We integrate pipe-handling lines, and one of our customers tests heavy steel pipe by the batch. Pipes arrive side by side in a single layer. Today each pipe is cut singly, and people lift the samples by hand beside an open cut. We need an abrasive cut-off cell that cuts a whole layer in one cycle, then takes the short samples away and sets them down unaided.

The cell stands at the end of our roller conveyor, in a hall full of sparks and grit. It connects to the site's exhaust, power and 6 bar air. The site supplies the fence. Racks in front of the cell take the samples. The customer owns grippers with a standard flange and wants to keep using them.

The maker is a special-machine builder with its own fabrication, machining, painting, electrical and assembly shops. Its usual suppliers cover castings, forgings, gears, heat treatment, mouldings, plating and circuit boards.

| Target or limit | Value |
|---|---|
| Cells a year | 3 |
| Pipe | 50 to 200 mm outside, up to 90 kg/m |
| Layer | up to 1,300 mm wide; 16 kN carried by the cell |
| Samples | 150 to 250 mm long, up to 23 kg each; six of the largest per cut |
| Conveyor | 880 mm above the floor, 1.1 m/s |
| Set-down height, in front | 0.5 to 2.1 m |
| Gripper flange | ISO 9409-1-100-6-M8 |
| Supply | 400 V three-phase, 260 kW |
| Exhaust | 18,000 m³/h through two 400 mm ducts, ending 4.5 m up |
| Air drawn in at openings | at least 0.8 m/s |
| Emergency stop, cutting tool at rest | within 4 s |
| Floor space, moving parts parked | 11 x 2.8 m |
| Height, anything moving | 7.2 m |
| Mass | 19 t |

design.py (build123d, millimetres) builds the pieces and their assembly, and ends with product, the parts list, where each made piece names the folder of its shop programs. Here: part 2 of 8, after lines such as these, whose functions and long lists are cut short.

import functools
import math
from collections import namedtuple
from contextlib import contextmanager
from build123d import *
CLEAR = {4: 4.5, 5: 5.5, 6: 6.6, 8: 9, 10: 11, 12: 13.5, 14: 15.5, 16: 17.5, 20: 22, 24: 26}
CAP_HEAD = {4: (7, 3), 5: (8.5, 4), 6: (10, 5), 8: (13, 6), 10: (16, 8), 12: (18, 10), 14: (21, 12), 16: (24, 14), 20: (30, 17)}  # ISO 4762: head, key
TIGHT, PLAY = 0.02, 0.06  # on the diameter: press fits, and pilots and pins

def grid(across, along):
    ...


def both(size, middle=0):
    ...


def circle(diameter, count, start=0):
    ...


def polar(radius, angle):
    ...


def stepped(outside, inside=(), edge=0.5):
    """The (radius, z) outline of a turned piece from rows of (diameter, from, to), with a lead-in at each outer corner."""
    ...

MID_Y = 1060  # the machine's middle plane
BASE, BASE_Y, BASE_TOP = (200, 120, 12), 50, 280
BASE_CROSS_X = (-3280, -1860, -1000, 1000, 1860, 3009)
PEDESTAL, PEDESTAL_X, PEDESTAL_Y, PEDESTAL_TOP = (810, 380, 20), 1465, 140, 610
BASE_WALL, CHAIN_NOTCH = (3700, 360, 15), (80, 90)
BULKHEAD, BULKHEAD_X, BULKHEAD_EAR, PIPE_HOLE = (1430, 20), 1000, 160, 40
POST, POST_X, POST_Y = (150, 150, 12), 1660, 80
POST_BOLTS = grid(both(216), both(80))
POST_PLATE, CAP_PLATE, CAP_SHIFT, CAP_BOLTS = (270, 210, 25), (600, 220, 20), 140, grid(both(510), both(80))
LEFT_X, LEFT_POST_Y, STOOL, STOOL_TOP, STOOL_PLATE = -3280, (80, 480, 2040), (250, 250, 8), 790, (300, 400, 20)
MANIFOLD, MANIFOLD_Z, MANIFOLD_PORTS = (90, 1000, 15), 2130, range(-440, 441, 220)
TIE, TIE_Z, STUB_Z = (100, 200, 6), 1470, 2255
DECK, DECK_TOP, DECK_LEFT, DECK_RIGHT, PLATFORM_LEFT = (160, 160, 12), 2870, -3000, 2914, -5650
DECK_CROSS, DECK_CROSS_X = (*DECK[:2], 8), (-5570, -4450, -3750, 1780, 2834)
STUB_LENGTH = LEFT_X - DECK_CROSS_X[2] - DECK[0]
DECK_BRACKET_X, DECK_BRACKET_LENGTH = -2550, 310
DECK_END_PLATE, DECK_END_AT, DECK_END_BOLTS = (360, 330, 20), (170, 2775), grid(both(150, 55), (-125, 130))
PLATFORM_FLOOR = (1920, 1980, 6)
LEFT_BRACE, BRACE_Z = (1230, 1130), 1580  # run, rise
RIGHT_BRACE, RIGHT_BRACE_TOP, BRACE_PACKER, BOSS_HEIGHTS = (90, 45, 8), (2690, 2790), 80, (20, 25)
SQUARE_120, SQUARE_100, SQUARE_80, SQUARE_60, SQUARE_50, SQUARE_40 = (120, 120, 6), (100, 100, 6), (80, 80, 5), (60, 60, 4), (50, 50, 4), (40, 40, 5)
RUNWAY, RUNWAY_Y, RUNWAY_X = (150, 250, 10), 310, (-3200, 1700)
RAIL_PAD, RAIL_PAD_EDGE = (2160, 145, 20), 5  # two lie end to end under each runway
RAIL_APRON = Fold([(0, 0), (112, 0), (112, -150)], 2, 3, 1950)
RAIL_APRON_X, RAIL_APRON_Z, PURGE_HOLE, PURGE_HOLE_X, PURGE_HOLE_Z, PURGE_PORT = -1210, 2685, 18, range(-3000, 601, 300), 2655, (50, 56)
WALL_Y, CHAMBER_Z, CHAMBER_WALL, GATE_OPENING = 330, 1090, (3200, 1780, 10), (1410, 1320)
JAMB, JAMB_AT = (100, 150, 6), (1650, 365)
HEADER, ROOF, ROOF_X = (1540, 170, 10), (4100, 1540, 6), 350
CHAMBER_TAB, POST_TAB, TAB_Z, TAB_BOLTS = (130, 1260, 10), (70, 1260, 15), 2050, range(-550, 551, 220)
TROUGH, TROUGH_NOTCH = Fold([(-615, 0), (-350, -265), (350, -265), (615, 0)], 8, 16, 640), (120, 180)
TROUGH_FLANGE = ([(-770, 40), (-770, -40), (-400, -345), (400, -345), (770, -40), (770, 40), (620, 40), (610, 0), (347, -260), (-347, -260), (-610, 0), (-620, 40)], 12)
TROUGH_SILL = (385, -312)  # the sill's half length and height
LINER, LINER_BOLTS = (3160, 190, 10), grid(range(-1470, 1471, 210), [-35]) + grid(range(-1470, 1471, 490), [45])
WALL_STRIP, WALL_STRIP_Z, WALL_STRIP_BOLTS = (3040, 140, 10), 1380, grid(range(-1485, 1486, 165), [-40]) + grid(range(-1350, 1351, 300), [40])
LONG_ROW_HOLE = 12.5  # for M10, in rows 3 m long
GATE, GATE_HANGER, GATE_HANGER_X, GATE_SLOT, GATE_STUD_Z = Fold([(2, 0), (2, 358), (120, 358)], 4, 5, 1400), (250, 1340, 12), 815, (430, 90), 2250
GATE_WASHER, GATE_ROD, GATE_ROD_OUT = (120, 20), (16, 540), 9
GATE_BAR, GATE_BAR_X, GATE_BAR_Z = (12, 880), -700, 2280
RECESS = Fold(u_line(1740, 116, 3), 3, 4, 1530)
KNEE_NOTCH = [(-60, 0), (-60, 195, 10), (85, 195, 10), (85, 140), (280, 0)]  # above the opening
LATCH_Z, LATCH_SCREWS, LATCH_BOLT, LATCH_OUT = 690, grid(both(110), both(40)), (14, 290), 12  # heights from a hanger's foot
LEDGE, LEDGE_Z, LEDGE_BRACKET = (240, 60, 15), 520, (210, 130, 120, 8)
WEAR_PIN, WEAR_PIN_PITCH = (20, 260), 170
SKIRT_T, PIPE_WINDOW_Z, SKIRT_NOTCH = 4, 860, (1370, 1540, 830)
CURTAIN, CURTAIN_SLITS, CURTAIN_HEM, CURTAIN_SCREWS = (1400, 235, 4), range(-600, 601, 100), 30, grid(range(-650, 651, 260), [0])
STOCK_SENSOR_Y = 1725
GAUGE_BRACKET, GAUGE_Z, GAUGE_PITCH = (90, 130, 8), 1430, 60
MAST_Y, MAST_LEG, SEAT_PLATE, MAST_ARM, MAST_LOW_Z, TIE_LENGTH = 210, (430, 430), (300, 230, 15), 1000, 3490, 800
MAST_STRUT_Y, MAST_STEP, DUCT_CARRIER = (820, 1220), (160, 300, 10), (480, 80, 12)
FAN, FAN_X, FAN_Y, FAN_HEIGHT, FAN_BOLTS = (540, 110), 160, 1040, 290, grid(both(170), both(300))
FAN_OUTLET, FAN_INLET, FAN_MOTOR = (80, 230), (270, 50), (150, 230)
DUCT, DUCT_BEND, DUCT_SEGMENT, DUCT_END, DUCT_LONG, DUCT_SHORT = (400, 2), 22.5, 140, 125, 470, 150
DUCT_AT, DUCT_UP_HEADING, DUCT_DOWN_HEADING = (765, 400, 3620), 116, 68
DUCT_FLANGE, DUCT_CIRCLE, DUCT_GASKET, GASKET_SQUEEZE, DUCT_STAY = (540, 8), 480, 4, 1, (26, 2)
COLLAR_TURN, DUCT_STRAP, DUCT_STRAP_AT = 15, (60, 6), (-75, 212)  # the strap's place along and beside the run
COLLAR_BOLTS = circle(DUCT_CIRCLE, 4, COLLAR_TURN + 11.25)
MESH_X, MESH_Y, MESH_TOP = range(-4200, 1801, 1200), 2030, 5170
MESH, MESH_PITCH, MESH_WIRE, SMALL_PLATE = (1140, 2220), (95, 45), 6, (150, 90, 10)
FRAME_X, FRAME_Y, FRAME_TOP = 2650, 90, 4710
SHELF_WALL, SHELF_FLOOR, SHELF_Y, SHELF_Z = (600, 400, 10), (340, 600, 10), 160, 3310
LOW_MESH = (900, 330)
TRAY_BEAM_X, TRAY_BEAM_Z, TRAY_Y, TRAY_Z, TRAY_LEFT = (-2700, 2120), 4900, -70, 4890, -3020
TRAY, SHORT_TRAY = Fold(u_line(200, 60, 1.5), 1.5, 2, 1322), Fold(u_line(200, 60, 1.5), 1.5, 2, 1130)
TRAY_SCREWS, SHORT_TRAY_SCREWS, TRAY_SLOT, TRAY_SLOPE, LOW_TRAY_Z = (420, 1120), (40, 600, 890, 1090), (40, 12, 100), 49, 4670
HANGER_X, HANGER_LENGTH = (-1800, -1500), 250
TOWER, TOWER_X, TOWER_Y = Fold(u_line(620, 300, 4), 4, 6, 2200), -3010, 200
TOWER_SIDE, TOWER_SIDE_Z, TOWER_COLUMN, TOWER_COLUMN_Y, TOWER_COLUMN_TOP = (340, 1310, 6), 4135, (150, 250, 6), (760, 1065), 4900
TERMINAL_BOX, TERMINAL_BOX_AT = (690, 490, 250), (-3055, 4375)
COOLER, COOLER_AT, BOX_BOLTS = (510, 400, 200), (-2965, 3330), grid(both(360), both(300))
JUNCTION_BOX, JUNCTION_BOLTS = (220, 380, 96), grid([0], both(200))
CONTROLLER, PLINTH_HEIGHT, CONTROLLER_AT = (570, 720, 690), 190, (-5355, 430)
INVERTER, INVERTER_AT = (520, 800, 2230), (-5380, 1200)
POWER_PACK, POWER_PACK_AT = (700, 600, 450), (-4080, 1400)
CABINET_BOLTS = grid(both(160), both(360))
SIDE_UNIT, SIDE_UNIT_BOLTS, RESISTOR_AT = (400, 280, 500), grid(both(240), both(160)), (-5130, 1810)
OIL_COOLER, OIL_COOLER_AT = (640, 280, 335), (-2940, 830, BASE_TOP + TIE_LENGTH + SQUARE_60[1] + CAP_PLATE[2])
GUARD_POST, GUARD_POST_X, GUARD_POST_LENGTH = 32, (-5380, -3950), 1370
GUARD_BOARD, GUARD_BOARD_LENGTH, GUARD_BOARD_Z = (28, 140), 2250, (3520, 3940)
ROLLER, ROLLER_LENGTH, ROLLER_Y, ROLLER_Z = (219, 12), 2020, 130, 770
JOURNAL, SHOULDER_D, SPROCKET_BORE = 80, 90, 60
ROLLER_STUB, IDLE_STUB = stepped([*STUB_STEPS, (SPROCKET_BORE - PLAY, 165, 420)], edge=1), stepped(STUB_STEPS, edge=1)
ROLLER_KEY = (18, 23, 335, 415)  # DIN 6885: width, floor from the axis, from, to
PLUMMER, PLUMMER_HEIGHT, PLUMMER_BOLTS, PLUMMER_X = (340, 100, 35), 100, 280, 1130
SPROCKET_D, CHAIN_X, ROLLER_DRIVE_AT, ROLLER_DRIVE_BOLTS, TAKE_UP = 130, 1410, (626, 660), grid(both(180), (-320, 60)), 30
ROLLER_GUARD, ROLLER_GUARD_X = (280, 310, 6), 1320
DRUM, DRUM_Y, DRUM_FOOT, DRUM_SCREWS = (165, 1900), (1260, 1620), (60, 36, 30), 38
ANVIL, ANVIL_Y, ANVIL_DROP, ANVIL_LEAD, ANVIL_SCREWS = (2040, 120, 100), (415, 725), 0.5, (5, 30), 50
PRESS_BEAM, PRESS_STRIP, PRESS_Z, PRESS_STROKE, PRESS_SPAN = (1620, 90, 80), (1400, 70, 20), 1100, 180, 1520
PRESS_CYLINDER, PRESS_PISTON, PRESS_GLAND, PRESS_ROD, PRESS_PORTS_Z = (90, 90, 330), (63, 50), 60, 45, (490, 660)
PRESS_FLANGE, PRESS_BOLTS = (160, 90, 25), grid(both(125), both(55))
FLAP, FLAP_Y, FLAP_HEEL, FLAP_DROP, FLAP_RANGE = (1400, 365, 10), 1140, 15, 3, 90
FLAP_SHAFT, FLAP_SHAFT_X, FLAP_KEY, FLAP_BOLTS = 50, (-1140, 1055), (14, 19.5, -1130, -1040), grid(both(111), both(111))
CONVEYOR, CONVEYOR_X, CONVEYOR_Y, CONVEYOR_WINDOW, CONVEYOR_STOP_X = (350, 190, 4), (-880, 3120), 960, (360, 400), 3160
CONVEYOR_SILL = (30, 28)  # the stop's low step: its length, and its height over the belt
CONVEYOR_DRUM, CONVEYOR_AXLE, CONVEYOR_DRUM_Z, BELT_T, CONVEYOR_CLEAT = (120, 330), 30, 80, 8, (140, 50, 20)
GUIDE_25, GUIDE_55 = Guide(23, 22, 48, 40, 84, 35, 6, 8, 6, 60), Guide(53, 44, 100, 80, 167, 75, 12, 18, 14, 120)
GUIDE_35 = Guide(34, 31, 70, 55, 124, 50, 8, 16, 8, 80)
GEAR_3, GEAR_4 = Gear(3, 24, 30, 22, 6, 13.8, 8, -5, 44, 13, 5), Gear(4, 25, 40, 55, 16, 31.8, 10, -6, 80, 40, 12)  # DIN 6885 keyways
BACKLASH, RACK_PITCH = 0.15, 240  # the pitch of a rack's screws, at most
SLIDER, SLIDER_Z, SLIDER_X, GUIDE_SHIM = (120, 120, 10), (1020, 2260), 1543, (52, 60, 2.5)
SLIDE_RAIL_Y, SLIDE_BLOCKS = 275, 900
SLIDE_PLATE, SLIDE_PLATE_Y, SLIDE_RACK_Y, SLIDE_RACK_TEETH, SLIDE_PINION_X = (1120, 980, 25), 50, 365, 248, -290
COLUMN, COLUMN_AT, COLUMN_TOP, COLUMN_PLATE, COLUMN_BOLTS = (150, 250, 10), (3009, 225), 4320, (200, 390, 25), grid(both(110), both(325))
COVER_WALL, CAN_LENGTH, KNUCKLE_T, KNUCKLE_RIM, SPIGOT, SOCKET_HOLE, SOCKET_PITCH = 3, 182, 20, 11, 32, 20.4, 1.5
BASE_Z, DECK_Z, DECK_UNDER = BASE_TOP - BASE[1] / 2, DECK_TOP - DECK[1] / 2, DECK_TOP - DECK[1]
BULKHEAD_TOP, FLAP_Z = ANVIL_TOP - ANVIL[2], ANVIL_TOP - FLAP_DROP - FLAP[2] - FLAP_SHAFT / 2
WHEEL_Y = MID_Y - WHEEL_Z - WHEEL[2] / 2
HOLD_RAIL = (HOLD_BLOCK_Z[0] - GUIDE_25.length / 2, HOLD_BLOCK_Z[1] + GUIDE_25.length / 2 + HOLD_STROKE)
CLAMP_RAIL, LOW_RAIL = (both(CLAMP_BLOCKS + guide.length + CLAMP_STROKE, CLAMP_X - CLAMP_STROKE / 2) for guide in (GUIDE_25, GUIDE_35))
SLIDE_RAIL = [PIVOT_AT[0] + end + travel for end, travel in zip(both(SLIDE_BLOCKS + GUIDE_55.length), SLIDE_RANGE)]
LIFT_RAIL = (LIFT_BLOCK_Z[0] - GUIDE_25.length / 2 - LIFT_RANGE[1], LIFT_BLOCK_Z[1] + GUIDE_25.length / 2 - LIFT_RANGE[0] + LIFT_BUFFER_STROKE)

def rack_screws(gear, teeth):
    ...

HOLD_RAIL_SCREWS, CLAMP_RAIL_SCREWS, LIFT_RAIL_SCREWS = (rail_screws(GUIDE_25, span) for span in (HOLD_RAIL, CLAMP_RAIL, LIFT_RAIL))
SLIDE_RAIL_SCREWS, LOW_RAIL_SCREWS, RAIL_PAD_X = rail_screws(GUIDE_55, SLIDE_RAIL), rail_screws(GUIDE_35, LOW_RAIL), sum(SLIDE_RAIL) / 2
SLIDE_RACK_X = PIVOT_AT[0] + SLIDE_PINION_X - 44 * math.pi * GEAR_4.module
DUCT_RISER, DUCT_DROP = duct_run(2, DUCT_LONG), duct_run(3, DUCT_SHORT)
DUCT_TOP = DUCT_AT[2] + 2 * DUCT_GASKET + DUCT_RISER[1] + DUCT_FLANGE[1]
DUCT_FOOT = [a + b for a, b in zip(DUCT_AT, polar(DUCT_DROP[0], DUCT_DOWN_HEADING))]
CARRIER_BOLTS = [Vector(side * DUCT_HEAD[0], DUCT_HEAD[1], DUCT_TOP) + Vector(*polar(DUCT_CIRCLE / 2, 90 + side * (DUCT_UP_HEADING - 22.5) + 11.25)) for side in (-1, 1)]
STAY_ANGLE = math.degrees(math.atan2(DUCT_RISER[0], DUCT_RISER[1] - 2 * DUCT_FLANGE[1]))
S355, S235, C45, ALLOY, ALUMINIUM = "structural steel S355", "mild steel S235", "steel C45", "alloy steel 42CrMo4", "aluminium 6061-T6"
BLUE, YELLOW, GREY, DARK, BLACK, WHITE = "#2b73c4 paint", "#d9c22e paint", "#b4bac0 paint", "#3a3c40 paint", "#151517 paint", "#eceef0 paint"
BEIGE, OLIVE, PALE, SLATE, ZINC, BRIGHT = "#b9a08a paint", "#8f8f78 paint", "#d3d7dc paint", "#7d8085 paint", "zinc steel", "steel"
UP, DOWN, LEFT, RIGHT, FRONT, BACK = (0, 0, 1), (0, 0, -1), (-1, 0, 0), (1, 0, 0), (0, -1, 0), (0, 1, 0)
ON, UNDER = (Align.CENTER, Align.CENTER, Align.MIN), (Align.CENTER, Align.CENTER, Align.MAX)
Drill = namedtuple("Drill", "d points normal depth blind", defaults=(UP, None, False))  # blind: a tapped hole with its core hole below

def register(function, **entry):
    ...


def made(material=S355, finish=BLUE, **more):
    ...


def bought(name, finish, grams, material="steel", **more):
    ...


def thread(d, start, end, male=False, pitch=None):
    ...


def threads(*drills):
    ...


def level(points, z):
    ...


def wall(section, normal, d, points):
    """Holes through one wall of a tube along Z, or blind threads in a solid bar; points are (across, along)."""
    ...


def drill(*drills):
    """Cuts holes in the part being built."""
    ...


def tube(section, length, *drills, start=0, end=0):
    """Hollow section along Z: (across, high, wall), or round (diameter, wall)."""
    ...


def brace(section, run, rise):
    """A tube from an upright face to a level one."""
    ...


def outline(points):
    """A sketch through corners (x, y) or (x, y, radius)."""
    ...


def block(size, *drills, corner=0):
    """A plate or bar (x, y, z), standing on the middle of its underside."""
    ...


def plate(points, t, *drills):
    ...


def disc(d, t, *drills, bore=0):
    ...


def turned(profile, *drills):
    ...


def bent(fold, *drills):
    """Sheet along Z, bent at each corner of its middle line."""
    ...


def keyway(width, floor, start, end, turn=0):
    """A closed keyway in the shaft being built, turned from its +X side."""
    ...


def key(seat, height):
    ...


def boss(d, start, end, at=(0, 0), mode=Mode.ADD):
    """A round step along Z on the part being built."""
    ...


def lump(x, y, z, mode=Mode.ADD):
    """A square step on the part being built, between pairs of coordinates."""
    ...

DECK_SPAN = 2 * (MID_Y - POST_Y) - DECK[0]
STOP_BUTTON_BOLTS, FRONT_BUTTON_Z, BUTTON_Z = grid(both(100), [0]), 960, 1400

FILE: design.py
@made()
def make_post_plate():
    return block(POST_PLATE, Drill(CLEAR[20], POST_BOLTS), Drill(40, [(0, 0)]), corner=10)


@made()
def make_cap_plate():
    return block(CAP_PLATE, Drill(CLEAR[12], CAP_BOLTS), corner=10)


@made()
def make_stool():
    return tube(STOOL, STOOL_TOP - STOOL_PLATE[2] - BASE_TOP)


@made()
def make_stool_plate():
    return block(STOOL_PLATE, Drill(20, POST_BOLTS), Drill(40, [(0, 0)]))


@made()
def make_post_tie():
    length = LEFT_POST_Y[1] - LEFT_POST_Y[0] - POST[1]
    return tube(TIE, length, wall(TIE, LEFT, 6, [(y, length / 2 + x) for x, y in STOP_BUTTON_BOLTS]))


@made(finish=DARK)
def make_regulator_strip():
    return block(MANIFOLD, Drill(12, grid([0], MANIFOLD_PORTS)))


@made()
def make_deck_beam():
    return tube(DECK, DECK_RIGHT - DECK_LEFT, wall(DECK, FRONT, 12, [(y, post + x - DECK_LEFT) for post in both(2 * (POST_X - CAP_SHIFT)) for x, y in CAP_BOLTS]))


@made()
def make_platform_beam():
    return tube(DECK, DECK_LEFT - PLATFORM_LEFT, wall(DECK, FRONT, 20, [(y, LEFT_X + x - PLATFORM_LEFT) for x, y in POST_BOLTS]))


@made()
def make_deck_cross_beam():
    return tube(DECK_CROSS, DECK_SPAN)


@made()
def make_left_cross_beam():
    return tube(DECK, DECK_SPAN, wall(DECK, BACK, 20, [(y, LEFT_POST_Y[1] - DECK[0] + x) for x, y in POST_BOLTS]))


@made()
def make_deck_stub():
    return tube(DECK, MID_Y - RUNWAY_Y - RUNWAY[0] / 2 - DECK[0])


@made()
def make_deck_end_plate():
    return block(DECK_END_PLATE, Drill(CLEAR[10], DECK_END_BOLTS), corner=10)


@made()
def make_runway():
    """Also the purge air's main: it comes in from the fan, and blows out into the gallery round the rail, all along it."""
    middle, (d, pitch) = DECK_TOP - RUNWAY[1] / 2, PURGE_PORT
    jets = [wall(RUNWAY, side, PURGE_HOLE, [(PURGE_HOLE_Z - middle, x - RUNWAY_X[0]) for x in PURGE_HOLE_X]) for side in (LEFT, RIGHT)]
    ports = [wall(RUNWAY, side, d, grid([(RUNWAY[1] - SQUARE_120[1]) / 2], both(pitch, FAN_X - RUNWAY_X[0]))) for side in (LEFT, RIGHT)]
    return tube(RUNWAY, RUNWAY_X[1] - RUNWAY_X[0], *jets, *ports)


@made(finish=YELLOW)
def make_purge_duct():
    """Under the roof, from the fan's outlet into both runways"""
    (d, pitch), length = PURGE_PORT, 2 * RUNWAY_Y - RUNWAY[0]
    return tube(SQUARE_120, length, wall(SQUARE_120, FRONT, d, [(0, length / 2 + FAN_Y - MID_Y + (k - 1.5) * pitch) for k in range(4)]))


@made()
def make_box_stub():
    """Carries a runway on beyond the left cross beam; upright, it is the stool of the end post and of the tower's corner."""
    return tube(RUNWAY, STUB_LENGTH)


@made()
def make_deck_bracket():
    return tube(SQUARE_100, DECK_BRACKET_LENGTH, wall(SQUARE_100, LEFT, 18, grid([0], both(200, DECK_BRACKET_LENGTH / 2))))


@made()
def make_rail_pad():
    """Its face is milled after welding, but for an edge that the rail lies against. The rows of holes run on from pad to pad."""
    length, width, t = RAIL_PAD
    rail_y = RUNWAY_Y - SLIDE_RAIL_Y
    row = lambda first, pitch: [(first - RAIL_PAD_X) % pitch + k * pitch for k in range(length // pitch)]
    rail = grid(row(SLIDE_RAIL[0] + SLIDE_RAIL_SCREWS[0], GUIDE_55.rail_pitch), [rail_y])
    rack = grid(row(SLIDE_RACK_X + rack_screws(GEAR_4, SLIDE_RACK_TEETH)[0], RACK_PITCH), [RUNWAY_Y - SLIDE_RACK_Y - GEAR_4.screw_at])
    with BuildPart() as part:
        lump((0, length), both(width), (0, t))
        lump((0, length), (rail_y + GUIDE_55.rail_w / 2, width / 2), (t, t + RAIL_PAD_EDGE))
        drill(Drill(GUIDE_55.rail_screw, rail), Drill(GEAR_4.screw, rack))
    return part.part


@made(S235, YELLOW)
def make_rail_apron():
    """Two on each side shut a rail in with the purge air, down to the slide plate, apart from the slot that the exhaust draws on"""
    return bent(RAIL_APRON)


FLOOR_AT = (PLATFORM_LEFT + PLATFORM_FLOOR[0] / 2, 1020)
FLOOR_BOLTS = [(a + x - FLOOR_AT[0], b + y - FLOOR_AT[1]) for a, b in (CONTROLLER_AT, INVERTER_AT, POWER_PACK_AT) for x, y in CABINET_BOLTS]
FLOOR_BOLTS += [(RESISTOR_AT[0] + x - FLOOR_AT[0], RESISTOR_AT[1] + y - FLOOR_AT[1]) for x, y in SIDE_UNIT_BOLTS]


@made(S235)
def make_platform_floor():
    with BuildPart() as part:
        add(block(PLATFORM_FLOOR, Drill(CLEAR[12], FLOOR_BOLTS)))
        lump(both(SMALL_PLATE[0] + 20, MESH_X[0] - FLOOR_AT[0]), both(SMALL_PLATE[1] + 20, MESH_Y - FLOOR_AT[1]), (0, PLATFORM_FLOOR[2]), Mode.SUBTRACT)
    return part.part


@made()
def make_platform_brace():
    return brace(SQUARE_80, *LEFT_BRACE)


RIGHT_BRACE_LENGTH = math.dist((POST_X, BRACE_Z), RIGHT_BRACE_TOP)


def channel(section, start, end, *drills):
    """Channel along Z, its back on y = 0."""
    wide, deep, t = section
    with BuildPart() as part:
        lump(both(wide), (0, deep), (start, end))
        lump(both(wide - 2 * t), (t, deep), (start, end), Mode.SUBTRACT)
        drill(*drills)
    return part.part


@made()
def make_deck_brace():
    return channel(RIGHT_BRACE, -45, RIGHT_BRACE_LENGTH + 45, Drill(CLEAR[16], [(0, 0, 0), (0, 0, RIGHT_BRACE_LENGTH)], FRONT))


@made()
def make_high_boss():
    """Takes a brace's bolt on a post, or the frame's earth lug; its face is left bare of paint."""
    return disc(BRACE_PACKER, BOSS_HEIGHTS[1], Drill(16, [(0, 0)]))


@made()
def make_low_boss():
    """Takes a brace's bolt on the deck, or a gate hanger's behind the wall."""
    return disc(BRACE_PACKER, BOSS_HEIGHTS[0], Drill(16, [(0, 0)]))


# ================================================================ spark chamber

@made(S235, YELLOW)
def make_front_wall():
    x, y, (a, b) = CHAMBER_WALL[0] / 2, CHAMBER_WALL[1], (GATE_OPENING[0] / 2, GATE_OPENING[1])
    studs = Drill(CLEAR[16], grid(both(2 * GATE_HANGER_X), [GATE_STUD_Z - CHAMBER_Z]))
    return plate([(-x, 0), (-a, 0), (-a, b, 5), *[(u, b + v, *r) for u, v, *r in KNEE_NOTCH], (a, b, 5), (a, 0), (x, 0), (x, y), (-x, y)], CHAMBER_WALL[2], studs)


@made(S235, YELLOW)
def make_rear_wall():
    low = -CHAMBER_WALL[1] / 2
    return block(CHAMBER_WALL, Drill(10, [(x, low + LINER[1] / 2 + y) for x, y in LINER_BOLTS]), Drill(LONG_ROW_HOLE, [(x, low + WALL_STRIP_Z - CHAMBER_Z + y) for x, y in WALL_STRIP_BOLTS]),
                 Drill(6, [(x, low + CURTAIN_HEM / 2) for x, y in CURTAIN_SCREWS]))


@made(S235, YELLOW)
def make_wall_strip():
    """Doubles the rear wall above the outfeed."""
    return block(WALL_STRIP, Drill(10, WALL_STRIP_BOLTS))


@made(finish=YELLOW)
def make_jamb():
    return tube(JAMB, CHAMBER_WALL[1])


@made(S235, YELLOW)
def make_header():
    return block(HEADER)


@made(S235, YELLOW)
def make_roof():
    ducts = Drill(DUCT[0] + 4, grid(both(2 * DUCT_FOOT[0], -ROOF_X), [DUCT_FOOT[1] - MID_Y]))
    rods = Drill(CLEAR[GATE_ROD[0]], grid(both(2 * GATE_HANGER_X, -ROOF_X), [WALL_Y - GATE_ROD_OUT - MID_Y]))
    a, b = FAN_X - ROOF_X, FAN_Y - MID_Y
    with BuildPart() as part:
        Box(*ROOF, align=ON)
        lump(both(FAN_OUTLET[0], a), both(FAN_OUTLET[1], b), (0, ROOF[2]), Mode.SUBTRACT)
        drill(Drill(8, [(u + x, v + y) for u, v in ducts.points for x, y in COLLAR_BOLTS]))
        drill(ducts, rods, Drill(8, [(x + a, y + b) for x, y in FAN_BOLTS]), Drill(SOCKET_HOLE, [(-ROOF_X, STOCK_SENSOR_Y - MID_Y)]))
    return part.part


@made(S235, YELLOW)
def make_chamber_tab():
    return block(CHAMBER_TAB, Drill(CLEAR[12], grid([-35], TAB_BOLTS)))


@made()
def make_post_tab():
    return block(POST_TAB, Drill(12, grid([0], TAB_BOLTS)))


@made(S235, "#55503f paint")
def make_trough():
    across = WHEEL_Y - MID_Y
    with BuildPart() as part:
        add(bent(TROUGH))
        with Locations(Location((across, TROUGH.line[0][0] - across, 0), -45)):  # the lowered wheel clears it at the slide's buffer
            Box(TROUGH_NOTCH[0], 2 * TROUGH.t, TROUGH_NOTCH[1], align=ON, mode=Mode.SUBTRACT)
    return part.part


@made(S235, GREY)
def make_trough_flange():
    return plate(*TROUGH_FLANGE)


@made("wear steel 450 HB", "#4a4038 paint")
def make_liner():
    return block(LINER, Drill(LONG_ROW_HOLE, LINER_BOLTS))


@made(S235, BEIGE)
def make_gate():
    return bent(GATE)


@made(S235, BEIGE)
def make_recess():
    """Shuts the chamber behind the knee."""
    return bent(RECESS)


@bought("spring bolt latch 14 x 290", SLATE, 750)
def make_gate_latch():
    """Shot over its keeper, it holds the raised gate while the clamp bolts are slack. Drawn as one piece"""
    with BuildPart() as part:
        add(block((130, 60, 5), Drill(CLEAR[6], LATCH_SCREWS), corner=6))
        lump(both(90), both(26), (0, 2 * LATCH_OUT - 2))
        with Locations(Plane((-130, 0, LATCH_OUT), z_dir=RIGHT)):
            Cylinder(LATCH_BOLT[0] / 2, LATCH_BOLT[1], align=ON)
            Cylinder(12, 24, align=ON)
    return part.part


@made(S235, GREY)
def make_ledge():
    """The gate is lifted by two of these; two more cap the trough's ribs."""
    return block(LEDGE)


@made(S235, OLIVE)
def make_ledge_bracket():
    foot, top, high, t = LEDGE_BRACKET
    return plate([(-foot / 2, 0), (foot / 2, 0), (top / 2, high, 10), (-top / 2, high, 10)], t)


@made(finish=GREY)
def make_wear_pin():
    """Also the grip of the swarf box's drawbar."""
    return disc(*WEAR_PIN)


SKIRT_X, SKIRT_Z = JAMB_AT[0] + JAMB[0] / 2, BASE_TOP + BASE_WALL[1]
END_SKIRT_HALF = MID_Y - WALL_Y - SKIRT_T


@made(S235, DARK)
def make_side_skirt():
    """Closes a long side from the base up to the chamber, but for the pipes' window and the notches for chain and cables."""
    (near, far, top), half = SKIRT_NOTCH, GATE_OPENING[0] / 2
    right = [(near, SKIRT_Z), (near, top, 15), (far, top, 15), (far, SKIRT_Z), (SKIRT_X, SKIRT_Z), (SKIRT_X, CHAMBER_Z), (half, CHAMBER_Z), (half, PIPE_WINDOW_Z, 10)]
    return plate([*right, *[(-x, *rest) for x, *rest in reversed(right)]], SKIRT_T)


@made(S235, DARK)
def make_end_skirt():
    """Closes an end up to the trough's line. Above it the cutter passes, and the exhaust draws air in at over 1 m/s."""
    cradle = [(x + math.copysign(TROUGH.t, x), CHAMBER_Z + z - TROUGH.t * (z < 0)) for x, z in reversed(TROUGH.line)]
    return plate([(-END_SKIRT_HALF, SKIRT_Z), (END_SKIRT_HALF, SKIRT_Z), (END_SKIRT_HALF, CHAMBER_Z), *cradle, (-END_SKIRT_HALF, CHAMBER_Z)], SKIRT_T)


@made("rubber FKM", "black rubber")
def make_spark_curtain():
    """Hangs in the outfeed's window, and parts for the pipe"""
    width, high, t = CURTAIN
    top = CURTAIN_HEM / 2
    with BuildPart() as part:
        lump(both(width), (top - high, top), (0, t))
        for x in CURTAIN_SLITS:
            lump(both(t, x), (top - high, -2 * top), (0, t), Mode.SUBTRACT)
        drill(Drill(CLEAR[6], CURTAIN_SCREWS))
    return part.part


@made(finish=GREY)
def make_trough_rib():
    return tube(SQUARE_60, TROUGH_SILL[0], start=22.5)


@made(S235, BEIGE)
def make_gate_bar():
    return disc(*GATE_BAR)


@made(S235, OLIVE)
def make_gate_hanger():
    width, height, t = GATE_HANGER
    with BuildPart() as part:
        extrude(outline([(-width / 2, 0), (width / 2, 0), (width / 2, height, 70), (-width / 2, height, 70)]), t)
        with BuildSketch():
            with Locations((0, height - 90 - GATE_SLOT[0] / 2)):
                SlotOverall(*GATE_SLOT, rotation=90)
        extrude(amount=t, mode=Mode.SUBTRACT)
        drill(Drill(6, [(x, LATCH_Z + y) for x, y in LATCH_SCREWS]))
    return part.part


@made(S235, ZINC)
def make_gate_washer():
    return disc(*GATE_WASHER, bore=CLEAR[16])


@functools.partial(register, bought="ROD M{}x{}".format(*GATE_ROD))
def make_gate_rod():
    """Nuts on the roof let the gate down by up to 90 for small pipe; two bolts then clamp its hangers."""
    with BuildPart() as part:
        boss(GATE_ROD[0], -GATE_ROD[1], 0)
    return part.part


# ================================================================ above the deck

@made()
def make_mast_leg():
    return brace(SQUARE_100, *MAST_LEG)


@made()
def make_seat_plate():
    """Under the mast's legs, and on the heads of the end post, the ram and the tower's corner."""
    return block(SEAT_PLATE, corner=10)


@made()
def make_mast_arm():
    return tube(SQUARE_100, MAST_ARM)


@made()
def make_tie_tube():
    """The mast's low arm, the tower's ties, the energy chain's hanger and the oil cooler's post."""
    return tube(SQUARE_100, TIE_LENGTH)


STRUT = Vector(0, MAST_STRUT_Y[0] - MAST_STRUT_Y[1], MAST_LOW_Z - SQUARE_100[1] / 2 - DECK_TOP - ROOF[2])


@made()
def make_mast_strut():
    lean = STRUT.get_angle(Vector(UP))
    return tube(SQUARE_80, STRUT.length, start=lean, end=lean)


@made()
def make_step_plate():
    """The mast's step, and the end of the sample chute."""
    return block(MAST_STEP, corner=20)


@made()
def make_mast_head():
    return tube(SQUARE_80, TRAY_BEAM_Z + SQUARE_100[1] / 2 - DUCT_TOP)


@made()
def make_duct_carrier():
    """Bolted to a spare thread in each duct's top flange."""
    return block(DUCT_CARRIER, Drill(CLEAR[8], grid(both((CARRIER_BOLTS[1] - CARRIER_BOLTS[0]).length), [0])), corner=20)

@bought("radial purge fan 400 V 0.75 kW with inlet filter", "#1f5aa3 paint", 38000)
def make_purge_fan():
    d, width = FAN
    with BuildPart() as part:
        with Locations(Plane((0, 0, FAN_HEIGHT), z_dir=RIGHT)):
            Cylinder(d / 2 - 20, width)
            with Locations((0, 0, -width / 2), (0, 0, width / 2)):
                Cylinder(d / 2, 8)
        with Locations(Plane((width / 2, 0, FAN_HEIGHT), z_dir=RIGHT)):
            Cylinder(100, 15, align=ON)
            Cylinder(FAN_MOTOR[0] / 2, FAN_MOTOR[1], align=ON)
            with PolarLocations(FAN_MOTOR[0] / 2, 18):  # cooling ribs
                Box(24, 5, FAN_MOTOR[1] - 60, align=ON)
        lump(both(80, (width + FAN_MOTOR[1]) / 2), (0, FAN_MOTOR[0] - 20), both(80, FAN_HEIGHT))  # terminal box
        with Locations(Plane((-width / 2 - FAN_INLET[1], 0, FAN_HEIGHT), z_dir=RIGHT)):
            Cylinder(FAN_INLET[0] / 2, FAN_INLET[1], align=ON)
            with PolarLocations(FAN_INLET[0] / 3, 8):  # the filter's windows
                Cylinder(30, 30, align=ON, mode=Mode.SUBTRACT)
            Cylinder(50, 30, align=ON, mode=Mode.SUBTRACT)
        Box(width - 20, 240, FAN_HEIGHT, align=ON)
        Box(220, 360, 10, align=ON)
        drill(Drill(CLEAR[8], FAN_BOLTS))
    return part.part


@made(S235, ZINC)
def make_duct_segment():
    return tube(DUCT, DUCT_SEGMENT, start=DUCT_BEND / 2, end=-DUCT_BEND / 2)


@made(S235, ZINC)
def make_duct_end():
    return tube(DUCT, DUCT_END, end=-DUCT_BEND / 2)


@made(S235, ZINC)
def make_long_duct():
    return tube(DUCT, DUCT_LONG, start=DUCT_BEND / 2, end=DUCT_BEND / 2)


@made(S235, ZINC)
def make_short_duct():
    return tube(DUCT, DUCT_SHORT, start=DUCT_BEND / 2, end=DUCT_BEND / 2)


DUCT_BOLTS, DUCT_TAPS = circle(DUCT_CIRCLE, 8, 11.25), circle(DUCT_CIRCLE, 8, -11.25)


@made(S235, ZINC)
def make_duct_flange():
    """Clear and tapped holes take turns, so that two flanges bolt together face to face. Each half of a duct is welded, plated as one, and then bolted on."""
    return disc(*DUCT_FLANGE, Drill(CLEAR[8], DUCT_BOLTS), Drill(8, DUCT_TAPS), bore=DUCT[0] + 0.4)


@made("rubber FKM", "black rubber")
def make_duct_gasket():
    return disc(DUCT_FLANGE[0], DUCT_GASKET + GASKET_SQUEEZE, Drill(CLEAR[8], DUCT_TAPS), bore=DUCT[0] + 6)


@made(S235, ZINC)
def make_duct_strap():
    half, run, drop = DUCT_STRAP[0] / 2, DUCT_DROP[0], DUCT_AT[2] - DUCT_FLANGE[1] - DECK_TOP - ROOF[2] - DUCT_FLANGE[1]
    return plate([(-half, 0), (run - half, -drop), (run + half, -drop), (half, 0)], DUCT_STRAP[1])


@made(S235, ZINC)
def make_duct_stay():
    return tube(DUCT_STAY, math.hypot(DUCT_RISER[0], DUCT_RISER[1] - 2 * DUCT_FLANGE[1]), start=STAY_ANGLE, end=STAY_ANGLE)


@made()
def make_small_plate():
    """A fence post's foot; it also shuts a runway's end and its outer ports, and the lift's buffer lands on one."""
    return block(SMALL_PLATE, corner=10)


@made()
def make_mesh_post():
    return tube(SQUARE_60, MESH_TOP - SQUARE_60[1] - DECK_TOP - SMALL_PLATE[2])


@made()
def make_mesh_rail():
    return tube(SQUARE_60, MESH_X[-1] - MESH_X[0])


def wire_mesh(size):
    """Flat wires in one plane"""
    counts = [round(s / p) for s, p in zip(size, MESH_PITCH)]
    steps = [(s - MESH_WIRE) / n for s, n in zip(size, counts)]
    gap = Wire.make_rect(*[s - MESH_WIRE for s in steps])
    face = Face(Wire.make_rect(*size), [place * gap for place in GridLocations(*steps, *counts)])
    with BuildPart() as part:
        extrude(face, 4)
    return part.part


@bought("welded wire mesh panel 1140 x 2220", "#8a8d90 paint", 12000, "mild steel S235")
def make_mesh_panel():
    return wire_mesh(MESH)


@bought("welded wire mesh panel 900 x 330", "#8a8d90 paint", 1500, "mild steel S235")
def make_low_mesh():
    return wire_mesh(LOW_MESH)


@made()
def make_frame_tube():
    """The mast, and the posts and the beam of the right upper frame."""
    return tube(SQUARE_100, FRAME_TOP - DECK_TOP)


@made()
def make_frame_rail():
    return tube(SQUARE_40, 2 * (MID_Y - FRAME_Y) - SQUARE_100[0])


@made()
def make_shelf_wall():
    return block(SHELF_WALL)


@made()
def make_shelf_floor():
    with BuildPart() as part:
        Box(*SHELF_FLOOR, align=ON)
        edge = SHELF_FLOOR[0] / 2
        lump((edge - SQUARE_100[0], edge), both(SQUARE_100[1] + 1, FRAME_Y - SHELF_Y), (0, SHELF_FLOOR[2]), Mode.SUBTRACT)
    return part.part


@made()
def make_tower_post():
    z = TOWER_SIDE_Z - TOWER_SIDE[1] / 2 - JUNCTION_BOX[1] / 2 - 10 - DECK_UNDER
    return tube(SQUARE_100, TRAY_BEAM_Z - SQUARE_100[1] / 2 - DECK_UNDER, wall(SQUARE_100, BACK, 6, [(x, z + y) for x, y in JUNCTION_BOLTS]))


@made()
def make_tray_beam():
    return tube(SQUARE_100, TRAY_BEAM_X[1] - TRAY_BEAM_X[0])


TRAY_ARM_Y = TRAY_Y - 100
FRAME_OUT = COLUMN_AT[1] - COLUMN[1] / 2 - FRAME_Y + SQUARE_100[0] / 2  # the upper frame stands so far before the column


@made()
def make_tray_arm():
    return tube(SQUARE_40, MAST_Y - SQUARE_100[0] / 2 - TRAY_ARM_Y, wall(SQUARE_40, FRONT, 6, [(0, 30)]))


@made()
def make_column_tray_arm():
    return tube(SQUARE_40, COLUMN_AT[1] - COLUMN[1] / 2 - TRAY_ARM_Y, wall(SQUARE_40, FRONT, 6, [(0, 30), (0, 30 + FRAME_OUT)]))


def tray(fold, screws):
    length, width, pitch = TRAY_SLOT
    with BuildPart() as part:
        add(bent(fold, Drill(CLEAR[6], [(-70, 0, z) for z in screws], FRONT)))
        with BuildSketch(Plane.YZ):
            with Locations((34, fold.length / 2)):
                with GridLocations(0, pitch, 1, int(fold.length // pitch)):
                    SlotOverall(length, width, rotation=90)
        extrude(amount=200, both=True, mode=Mode.SUBTRACT)
    return part.part


@made("galvanised steel DX51D", ZINC)
def make_cable_tray():
    return tray(TRAY, TRAY_SCREWS)


@made("galvanised steel DX51D", ZINC)
def make_short_tray():
    return tray(SHORT_TRAY, SHORT_TRAY_SCREWS)


@made()
def make_hanger():
    return tube(SQUARE_100, HANGER_LENGTH)


BOX_BOLT_POINTS = [(a + x - TOWER_X, b + y - DECK_TOP) for a, b in (TERMINAL_BOX_AT, COOLER_AT) for x, y in BOX_BOLTS]


@made(S235)
def make_tower_panel():
    return bent(TOWER, Drill(CLEAR[8], [(x, 0, z) for x, z in BOX_BOLT_POINTS], FRONT))


@made(S235)
def make_tower_side():
    return block(TOWER_SIDE)


@made()
def make_tower_column():
    return tube(TOWER_COLUMN, TOWER_COLUMN_TOP - DECK_TOP)


BOX_TAPS, CABINET_TAPS = Drill(8, BOX_BOLTS, DOWN, 16), Drill(12, CABINET_BOLTS, DOWN, 24)


def enclosure(size):
    """A wall box on its back, with the seam of its door."""
    add(block(size, BOX_TAPS, corner=10))
    lump(both(size[0]), both(size[1]), (size[2] - 24, size[2] - 20), Mode.SUBTRACT)
    lump(both(size[0] - 12), both(size[1] - 12), (size[2] - 24, size[2] - 20))


@bought("terminal box 690 x 490 x 250 with safety PLC, speed monitor and fused 24 V 20 A supply", "#c3c7cb paint", 32000, threads=threads(BOX_TAPS))
def make_terminal_box():
    front = TERMINAL_BOX[2]
    with BuildPart() as part:
        enclosure(TERMINAL_BOX)
        for x in (-70, 140):  # filter vents
            boss(130, front, front + 8, (x, 75))
            boss(104, front - 6, front + 8, (x, 75), Mode.SUBTRACT)
            boss(56, front - 6, front + 8, (x, 75))
        lump((-150, 150), (-TERMINAL_BOX[1] / 2 - 30, 0), (60, 180))  # gland plate
    return part.part


@bought("remote I/O box 510 x 400 x 200 with filter fan 24 V", PALE, 18000, threads=threads(BOX_TAPS))
def make_io_box():
    with BuildPart() as part:
        enclosure(COOLER)
        with Locations((110, 0, COOLER[2])):
            with GridLocations(80, 42, 3, 8):  # grille
                Box(62, 30, 30, mode=Mode.SUBTRACT)
    return part.part


@bought("junction box 220 x 380 x 96, 400 V 630 A", PALE, 6000)
def make_junction_box():
    width, height, deep = JUNCTION_BOX
    with BuildPart() as part:
        add(block((deep, height, width), corner=8))
        drill(Drill(CLEAR[6], JUNCTION_BOLTS), Drill(22, level(JUNCTION_BOLTS, width), UP, width - 6))
    return part.part


STACK = "robot controller stack of three, 400 V, with stop button, circuit breakers, servo drives, fused 48 V 120 A supply behind two contactors, with brake chopper and resistor, and 48 V buffer battery"


@bought(STACK, DARK, 25000, threads=threads(CABINET_TAPS))
def make_controller_plinth():
    return block((*CONTROLLER[:2], PLINTH_HEIGHT), CABINET_TAPS, corner=10)


@bought(STACK, PALE, 285000)
def make_controller_stack():
    deep, wide, high = CONTROLLER
    with BuildPart() as part:
        lump(both(deep - 80), both(wide - 80), (0, 3 * high))
        for z in (0, high, 2 * high):
            lump(both(deep), both(wide), (z, z + high - 25))
            lump((deep / 2, deep / 2 + 16), (165 - wide / 2, wide / 2 - 15), (z + 165, z + high - 95))  # door
            lump((deep / 2, deep / 2 + 10), both(wide - 30), (z + 15, z + 150))  # connector flap
    return part.part


@bought(STACK, BLACK, 1500, "ABS")
def make_controller_panel():
    deep, wide, high = CONTROLLER
    with BuildPart() as part:
        lump((deep / 2, deep / 2 + 14), (12 - wide / 2, 155 - wide / 2), (165, high - 30))
        lump((deep / 2, deep / 2 + 8), both(wide - 24), (high - 88, high - 30))  # cable slot
        with Locations(Plane((deep / 2 + 14, 95 - wide / 2, high - 150), z_dir=RIGHT)):
            Cylinder(32, 22, align=ON)  # isolator
        lump((deep / 2 + 14, deep / 2 + 45), (128 - wide / 2, 152 - wide / 2), (200, 440))  # handle
    return part.part


@bought("inverter and power supply cabinet 400 V 250 kW with isolator, 500 A fuses, brake chopper, safe stop 1 and safely limited speed, air-cooled by its own fans of 2000 m3/h", PALE, 380000, threads=threads(CABINET_TAPS))
def make_inverter_cabinet():
    deep, wide, high = INVERTER
    with BuildPart() as part:
        add(block(INVERTER, CABINET_TAPS, corner=8))
        for span in ((110, 1020), (1050, high - 30)):  # doors
            lump((deep / 2, deep / 2 + 18), both(wide - 30), span)
        with Locations(*[(deep / 2 + 18, -190, z) for z in range(1650, 1900, 40)]):
            Box(20, 200, 18, mode=Mode.SUBTRACT)
    return part.part


@bought("hydraulic power pack 160 bar 38 l/min, 400 V 11 kW, with relief, reducing and proportional valves and flow dividers", GREY, 260000, threads=threads(CABINET_TAPS))
def make_power_pack():
    top = POWER_PACK[2]
    with BuildPart() as part:
        add(block(POWER_PACK, CABINET_TAPS, corner=20))
        boss(260, top, top + 420, (-150, 0))
        lump((100, 300), (-200, 100), (top, top + 160))
    return part.part


SIDE_UNIT_TAPS, OIL_COOLER_TAPS = (Drill(12, points, DOWN, 24) for points in (SIDE_UNIT_BOLTS, CAP_BOLTS))


@bought("gear oil cooler with pump, filter and fan, 400 V 1.1 kW, 25 l/min, sheds 7 kW", "#9c2320 paint", 42000, threads=threads(OIL_COOLER_TAPS))
def make_oil_cooler():
    long, deep, high = OIL_COOLER
    with BuildPart() as part:
        add(block((long - 40, deep - 50, high), corner=20))
        with Locations(*[(0, 0, z) for z in range(0, high, 45)]):  # ribs
            add(block((long, deep, 20), corner=40))
        drill(OIL_COOLER_TAPS)
    return part.part


@bought("braking resistor 4 ohm, 150 kW for 3 s, in a vented case with thermal switch", ZINC, 28000, threads=threads(SIDE_UNIT_TAPS))
def make_braking_resistor():
    with BuildPart() as part:
        add(block(SIDE_UNIT, SIDE_UNIT_TAPS, corner=10))
        with Locations((0, 0, SIDE_UNIT[2])):
            with GridLocations(40, 0, 9, 1):
                Box(10, 220, 20, mode=Mode.SUBTRACT)
    return part.part


@bought("earth cable lug 120 mm2, M16", "copper", 70, "copper")
def make_earth_lug():
    with BuildPart() as part:
        lump((-30, 16), both(32), (0, 5))
        with Locations(Plane((-25, 0, 11), z_dir=LEFT)):
            Cylinder(10, 40, align=ON)
        drill(Drill(17, [(0, 0)]))
    return part.part


@made(finish=GREY)
def make_guard_post():
    return disc(GUARD_POST, GUARD_POST_LENGTH, Drill(CLEAR[8], [(0, 0, z - DECK_UNDER) for z in GUARD_BOARD_Z], FRONT))


@made("spruce", "spruce")
def make_guard_board():
    return block((*GUARD_BOARD, GUARD_BOARD_LENGTH), Drill(CLEAR[8], [(0, 0, x - PLATFORM_LEFT) for x in GUARD_POST_X], LEFT))


@bought("emergency stop station, two channels 24 V", "#c0281e plastic", 300, "PC")
def make_stop_button():
    with BuildPart() as part:
        add(block((120, 72, 6), Drill(CLEAR[6], STOP_BUTTON_BOLTS), corner=6))
        add(block((72, 72, 60), corner=6))
        boss(24, 60, 75)
        boss(40, 75, 90)
    return part.part


@bought("laser distance sensor M20 x 1.5 with air-purged window, 24 V", ZINC, 120, threads=[thread(20, (0, 0, 0), (0, 0, -13), True, SOCKET_PITCH)])
def make_sensor():
    return turned(stepped([(20, -13, 0), (28, 0, 50)]))


@made()
def make_gauge_bracket():
    """Outside the chamber; from it two sensors measure the parked wheel's rim under the hood's edge"""
    return block(GAUGE_BRACKET, Drill(SOCKET_HOLE, grid([0], both(GAUGE_PITCH))))


# ================================================================ rollers

@made(finish="#55524e paint")
def make_roller_tube():
    return tube(ROLLER, ROLLER_LENGTH)


@made(finish="#55524e paint")
def make_roller_disc():
    return disc(ROLLER[0] - 2 * ROLLER[1] - 0.4, 25, Drill(7, [(0, 70)]), bore=SHOULDER_D + 0.4)


@made(finish=BRIGHT)
def make_roller_stub():
    with BuildPart() as part:
        add(turned(ROLLER_STUB))
        keyway(*ROLLER_KEY)
    return part.part


@made(finish=BRIGHT)
def make_idle_stub():
    return turned(IDLE_STUB)


@bought("DIN 6885 A 18 x 11 x 80 key", BRIGHT, 120)
def make_roller_key():
    return key(ROLLER_KEY, 11)


@made()
def make_riser():
    high = ROLLER_Z - PLUMMER_HEIGHT - PEDESTAL_TOP
    return block((PLUMMER[1], high, PLUMMER[0]), Drill(16, [(0, 0, z) for z in both(PLUMMER_BOLTS, PLUMMER[0] / 2)], FRONT))


PLUMMER_UNIT = "sealed plummer block with spherical roller bearing 22216, bore 80"


@bought(PLUMMER_UNIT, DARK, 11000, "cast iron")
def make_plummer_housing():
    long, wide, foot = PLUMMER
    with BuildPart() as part:
        Cylinder(92, 78)
        lump(both(184), (-PLUMMER_HEIGHT, 0), both(78))
        lump(both(long), (-PLUMMER_HEIGHT, foot - PLUMMER_HEIGHT), both(wide))
        boss(100, -50, 50, mode=Mode.SUBTRACT)
        boss(120, -16.5, 16.5, mode=Mode.SUBTRACT)
        drill(Drill(CLEAR[16], [(x, 0, 0) for x in both(PLUMMER_BOLTS)], FRONT))
    return part.part


@bought(PLUMMER_UNIT, BRIGHT, 2000)
def make_plummer_ring():
    return turned(stepped([(100 - PLAY, -40, -16.45), (120 - PLAY, -16.45, 16.45), (100 - PLAY, 16.45, 40)], [(JOURNAL, -40, 40)]))


SPROCKET_TAP = Drill(12, [(47.5, 0, -35)], RIGHT, 13.5)


@bought("sprocket 16B, 18 teeth, bore 60 with keyway", DARK, 2900, threads=threads(SPROCKET_TAP))
def make_sprocket():
    """Drawn at its root circle"""
    with BuildPart() as part:
        boss(SPROCKET_D, -8, 8)
        boss(95, -60, 18)
        Hole(SPROCKET_BORE / 2)
        lump((0, 34.4), both(18), (-60, 18), Mode.SUBTRACT)
        drill(SPROCKET_TAP)
    return part.part


@made(S235, GREY)
def make_guard_plate():
    """Beside each roller bearing, further out; with its pins, one fends a bowed pipe's end off each gate hanger."""
    return block(ROLLER_GUARD)


CHAIN_SPAN = math.dist((ROLLER_Y, ROLLER_Z), ROLLER_DRIVE_AT)


@bought("roller chain 16B-1, 58 links", DARK, 4100)
def make_roller_chain():
    with BuildPart() as part:
        with BuildSketch():
            with Locations((CHAIN_SPAN / 2, 0)):
                SlotCenterToCenter(CHAIN_SPAN, SPROCKET_D + 36)
                SlotCenterToCenter(CHAIN_SPAN, SPROCKET_D, mode=Mode.SUBTRACT)
        extrude(amount=10, both=True)
    return part.part


ROLLER_DRIVE = "parallel shaft gear motor 400 V 4 kW 15:1 with brake and encoder"
ROLLER_DRIVE_X, ROLLER_DRIVE_TAPS, ROLLER_MOTOR_DROP = BULKHEAD_X + BULKHEAD[1] / 2, Drill(12, ROLLER_DRIVE_BOLTS, DOWN, 24), 250


@bought(ROLLER_DRIVE, BLUE, 88000, "cast iron", threads=threads(ROLLER_DRIVE_TAPS))
def make_roller_gearmotor():
    with BuildPart() as part:
        lump(both(240), (-370, 110), (0, 280))
        fillet(part.edges().filter_by(Axis.Z), 40)
        boss(220, 280, 740, (0, -ROLLER_MOTOR_DROP))
        boss(SPROCKET_BORE, 100, 280, mode=Mode.SUBTRACT)
        drill(ROLLER_DRIVE_TAPS)
    return part.part


@bought(ROLLER_DRIVE, BRIGHT, 7000)
def make_roller_gearmotor_shaft():
    end = CHAIN_X - ROLLER_DRIVE_X + 20
    with BuildPart() as part:
        add(turned(stepped([(SPROCKET_BORE - PLAY, 100, end)], edge=1)))
        lump((23, 34), both(18), (end - 80, end - 5))
    return part.part


DRUM_MOTOR = "drum motor 165 x 1900, 400 V 1.5 kW, 1.1 m/s, with brake"


@bought(DRUM_MOTOR, BRIGHT, 32000)
def make_drum_axle():
    with BuildPart() as part:
        boss(DRUM_FOOT[1] - 1, *both(2 * BULKHEAD_X))
        boss(60, *both(DRUM[1] - 100))
        for z in both(2 * BULKHEAD_X):
            lump(both(DRUM_FOOT[0]), both(DRUM_FOOT[1]), both(DRUM_FOOT[2], z))
            drill(Drill(CLEAR[10], [(x, 0, z) for x in both(DRUM_SCREWS)], BACK))
    return part.part


@bought(DRUM_MOTOR, "#55524e paint", 42000)
def make_drum_shell():
    with BuildPart() as part:
        Cylinder(DRUM[0] / 2, DRUM[1])
        Hole((DRUM_FOOT[1] - 1 + PLAY) / 2)
        boss(DRUM[0] - 12, *both(DRUM[1] - 100 + 2 * PLAY), mode=Mode.SUBTRACT)
    return part.part


# ================================================================ cutting table

PRESS_RODS = grid(both(PRESS_SPAN), [0])


@made("wear steel 450 HB", BRIGHT)
def make_anvil():
    """Carries the pipe close beside the cut; its front edge has a lead-in, steep enough that a sample of 150 does not tip onto it."""
    deep, angle = ANVIL_LEAD
    cylinders = Drill(12, [(a + x, y) for a, b in PRESS_RODS for x, y in PRESS_BOLTS], DOWN, 24, True)
    with BuildPart() as part:
        add(block(ANVIL, Drill(CLEAR[12], grid(both(2 * BULKHEAD_X), both(ANVIL_SCREWS))), Drill(PRESS_ROD + 3, PRESS_RODS), cylinders))
        split(bisect_by=Plane((0, -ANVIL[1] / 2, ANVIL[2] - deep), z_dir=(0, *polar(1, 90 + angle))), keep=Keep.BOTTOM)
    return part.part


PRESS_UNIT = "hydraulic cylinder 63/45 x 180, 160 bar, with front flange, metal scraper, pressure switch and holding valve"
PRESS_ROD_TOP = PRESS_Z + PRESS_STRIP[2] - BULKHEAD_TOP
PRESS_ROD_TAP = Drill(20, [(0, 0, PRESS_ROD_TOP)], UP, 40)


@bought(PRESS_UNIT, SLATE, 14000)
def make_press_cylinder():
    with BuildPart() as part:
        Box(*PRESS_CYLINDER, align=UNDER)
        Box(*PRESS_FLANGE, align=UNDER)
        boss(PRESS_PISTON[0] + PLAY, -PRESS_GLAND - PRESS_PISTON[1] - PRESS_STROKE, -PRESS_GLAND, mode=Mode.SUBTRACT)
        drill(Drill(PRESS_ROD + PLAY, [(0, 0)], UP, PRESS_GLAND), Drill(CLEAR[12], PRESS_BOLTS))
    return part.part


@bought(PRESS_UNIT, "chrome", 6000, threads=threads(PRESS_ROD_TAP))
def make_press_rod():
    return turned(stepped([(PRESS_PISTON[0], -PRESS_GLAND - PRESS_PISTON[1], -PRESS_GLAND), (PRESS_ROD, -PRESS_GLAND, PRESS_ROD_TOP)]), PRESS_ROD_TAP)


@made(finish=DARK)
def make_press_beam():
    """Spans the whole layer, and is pulled down on it straight over an anvil."""
    return block(PRESS_BEAM, Drill(CLEAR[20], PRESS_RODS), Drill(CAP_HEAD[20][0] + 3, level(PRESS_RODS, PRESS_BEAM[2]), UP, 20))


@made("rubber FKM", "black rubber")
def make_press_strip():
    """Gives about 2, which is more than the pipes differ and the beam bows, so that it grips every pipe."""
    return block(PRESS_STRIP)


@made(finish=DARK)
def make_flap():
    """Shut, it bridges from the anvil to the first drum; open, it drops a sample or crop of up to 250 on the conveyor."""
    return block(FLAP)


@made(finish=BRIGHT)
def make_flap_shaft():
    with BuildPart() as part:
        boss(FLAP_SHAFT, *FLAP_SHAFT_X)
        keyway(*FLAP_KEY)
    return part.part


@bought("DIN 6885 A 14 x 9 x 90 key", BRIGHT, 85)
def make_flap_key():
    return key(FLAP_KEY, 9)


FLAP_BEARING = "sealed self-aligning flange bearing UCF210, bore 50"
FLAP_DRIVE = "hydraulic rotary actuator, 90 degrees, 1900 Nm at 160 bar, hollow shaft 50, with holding valve and end switches"


@bought(FLAP_BEARING, DARK, 1700, "cast iron")
def make_flap_bearing():
    with BuildPart() as part:
        add(block((143, 143, 20), Drill(CLEAR[14], FLAP_BOLTS), corner=15))
        boss(115, 0, 40)
        Hole(32)
        boss(76, 10, 30, mode=Mode.SUBTRACT)
    return part.part


@bought(FLAP_BEARING, BRIGHT, 600)
def make_flap_bearing_ring():
    return turned(stepped([(64 - PLAY, 2, 10.05), (76 - PLAY, 10.05, 29.95), (64 - PLAY, 29.95, 45)], [(FLAP_SHAFT + PLAY / 2, 2, 45)]))


@bought(FLAP_DRIVE, SLATE, 26000)
def make_flap_actuator():
    with BuildPart() as part:
        add(block((150, 150, 220), Drill(CLEAR[14], FLAP_BOLTS), Drill(26, level(FLAP_BOLTS, 220), UP, 200), corner=15))
        boss(70, 0, 190, mode=Mode.SUBTRACT)
        boss(100, 30, 170, mode=Mode.SUBTRACT)
    return part.part


@bought(FLAP_DRIVE, BRIGHT, 6000)
def make_flap_actuator_hub():
    with BuildPart() as part:
        add(turned(stepped([(70 - PLAY, 1, 30.05), (100 - PLAY, 30.05, 169.95), (70 - PLAY, 169.95, 189)], [(FLAP_SHAFT + PLAY / 2, 1, 189)])))
        lump((0, FLAP_SHAFT / 2 + 3.8), both(FLAP_KEY[0]), (0, 190), Mode.SUBTRACT)
    return part.part


CONVEYOR_UNIT = "hinged steel belt conveyor 330 x 4000, worm gear motor 400 V 0.37 kW, 0.3 m/s, with end stop and light barrier"
CLEAT_AT, CLEAT_BOLTS = (BASE_CROSS_X[-1], (CONVEYOR[0] + CONVEYOR_CLEAT[1]) / 2), grid(both(100), [0])
CONVEYOR_MOTOR = Plane((CONVEYOR_X[1] + 50, CONVEYOR[0] / 2 + 130, CONVEYOR_DRUM_Z), x_dir=BACK, z_dir=LEFT)


@bought(CONVEYOR_UNIT, BLUE, 95000)
def make_conveyor_frame():
    """Its light barrier halts the belt when a sample lies at the stop, under the arm. The stop is stepped: the gripper passes over its sill to seat on small pipe."""
    width, height, t = CONVEYOR
    span = (CONVEYOR_X[0] - 80, CONVEYOR_X[1] + 80)
    back, belt_top = CONVEYOR_STOP_X + CONVEYOR_SILL[0], CONVEYOR_DRUM_Z + CONVEYOR_DRUM[0] / 2 + BELT_T
    with BuildPart() as part:
        lump(span, both(width), (0, height))
        lump(span, both(width - 2 * t), (t, height), Mode.SUBTRACT)
        lump((CONVEYOR_STOP_X, back), both(width), (height - 35, belt_top + CONVEYOR_SILL[1]))
        lump((back, back + 2 * t), both(width), (height - 35, height + 30))
        lump(both(CONVEYOR_CLEAT[0], CLEAT_AT[0]), both(CONVEYOR_CLEAT[1], CLEAT_AT[1]), (CONVEYOR_CLEAT[2], CONVEYOR_CLEAT[2] + t))
        with Locations(Plane((CONVEYOR_X[1], width / 2, CONVEYOR_DRUM_Z), z_dir=BACK)):
            Cylinder(25, 130, align=ON)
        with Locations(CONVEYOR_MOTOR):
            Box(90, 110, 100, align=ON)
        with Locations(CONVEYOR_MOTOR.offset(100)):
            Cylinder(65, 220, align=ON)
        drill(Drill(CLEAR[10], [(CLEAT_AT[0] + x, CLEAT_AT[1]) for x, y in CLEAT_BOLTS]), Drill(CONVEYOR_AXLE + PLAY, [(x, width / 2, CONVEYOR_DRUM_Z) for x in CONVEYOR_X], BACK, width))
    return part.part


@bought(CONVEYOR_UNIT, BRIGHT, 6000)
def make_conveyor_drum():
    with BuildPart() as part:
        Cylinder(CONVEYOR_DRUM[0] / 2, CONVEYOR[0] - 2 * CONVEYOR[2] - 2 * PLAY)
        Cylinder(CONVEYOR_AXLE / 2, CONVEYOR[0] - 2 * PLAY)
    return part.part


@bought(CONVEYOR_UNIT, DARK, 48000)
def make_conveyor_belt():
    """Drawn as a plain band"""
    with BuildPart() as part:
        with BuildSketch():
            SlotCenterToCenter(CONVEYOR_X[1] - CONVEYOR_X[0], CONVEYOR_DRUM[0] + 2 * BELT_T)
            SlotCenterToCenter(CONVEYOR_X[1] - CONVEYOR_X[0], CONVEYOR_DRUM[0], mode=Mode.SUBTRACT)
        extrude(amount=CONVEYOR_DRUM[1] / 2, both=True)
    return part.part


@made()
def make_conveyor_cleat():
    return block(CONVEYOR_CLEAT, Drill(10, CLEAT_BOLTS))


# ================================================================ guides, racks and servos

def rail_outline(guide, gap=0):
    x, y = guide.rail_w / 2 + gap, guide.rail_h + gap
    side = [(x, 0), (x, 0.4 * guide.rail_h), (x - 0.14 * guide.rail_w, 0.6 * guide.rail_h), (x, 0.8 * guide.rail_h), (x, y)]
    return outline(side + [(-a, b) for a, b in reversed(side)])


def rail(guide, span, screws):
    """A profile rail along Z on y = 0; it ends 1 short of each stop."""
    points = [(0, guide.rail_h, z) for z in screws]
    with BuildPart() as part:
        extrude(Pos(0, 0, 1) * rail_outline(guide), span[1] - span[0] - 2)
        drill(Drill(CLEAR[guide.rail_screw], points, BACK), Drill(CAP_HEAD[guide.rail_screw][0] + 2, points, BACK, guide.rail_screw + 3))
    return part.part


def block_taps(guide):
    return Drill(guide.screw, [(x, guide.height, z) for x, z in grid(both(guide.pitch), both(guide.pitch))], BACK, guide.screw_depth)


def guide_block(guide):
    with BuildPart() as part:
        lump(both(guide.width), (0.3 * guide.rail_h, guide.height), both(0.72 * guide.length))
        lump(both(guide.width - 2), (0.3 * guide.rail_h, guide.height - 2), both(guide.length))  # end caps with wipers
        extrude(rail_outline(guide, 0.04), guide.length, both=True, mode=Mode.SUBTRACT)
        drill(block_taps(guide))
    return part.part


SMALL_GUIDE, ROLLER_GUIDE = "profile rail linear guide size 25", "profile rail linear roller guide size 35, 115 kN static"
LARGE_GUIDE = "profile rail linear guide size 55, with metal scrapers, double seals and lubricators"


@bought(SMALL_GUIDE, BRIGHT, 4900)
def make_hold_rail():
    return rail(GUIDE_25, HOLD_RAIL, HOLD_RAIL_SCREWS)


@bought(SMALL_GUIDE, BRIGHT, 3500)
def make_clamp_rail():
    return rail(GUIDE_25, CLAMP_RAIL, CLAMP_RAIL_SCREWS)


@bought(SMALL_GUIDE, BRIGHT, 9500)
def make_lift_rail():
    return rail(GUIDE_25, LIFT_RAIL, LIFT_RAIL_SCREWS)


@bought(SMALL_GUIDE, DARK, 550, threads=threads(block_taps(GUIDE_25)))
def make_guide_block():
    return guide_block(GUIDE_25)


@bought(ROLLER_GUIDE, BRIGHT, 7000)
def make_low_rail():
    return rail(GUIDE_35, LOW_RAIL, LOW_RAIL_SCREWS)


@bought(ROLLER_GUIDE, DARK, 1900, threads=threads(block_taps(GUIDE_35)))
def make_low_block():
    return guide_block(GUIDE_35)


@made(S235, BRIGHT)
def make_guide_shim():
    """Picked to fill the gap that is measured between a block and the hold-down"""
    return block(GUIDE_SHIM, Drill(CLEAR[6], block_bolts(GUIDE_25, 0, 0)))


@bought("brass hole cap for size 55 rail", "brass", 10, "brass")
def make_rail_cap():
    return disc(CAP_HEAD[GUIDE_55.rail_screw][0] + 2 + 2 * TIGHT, 2.8)
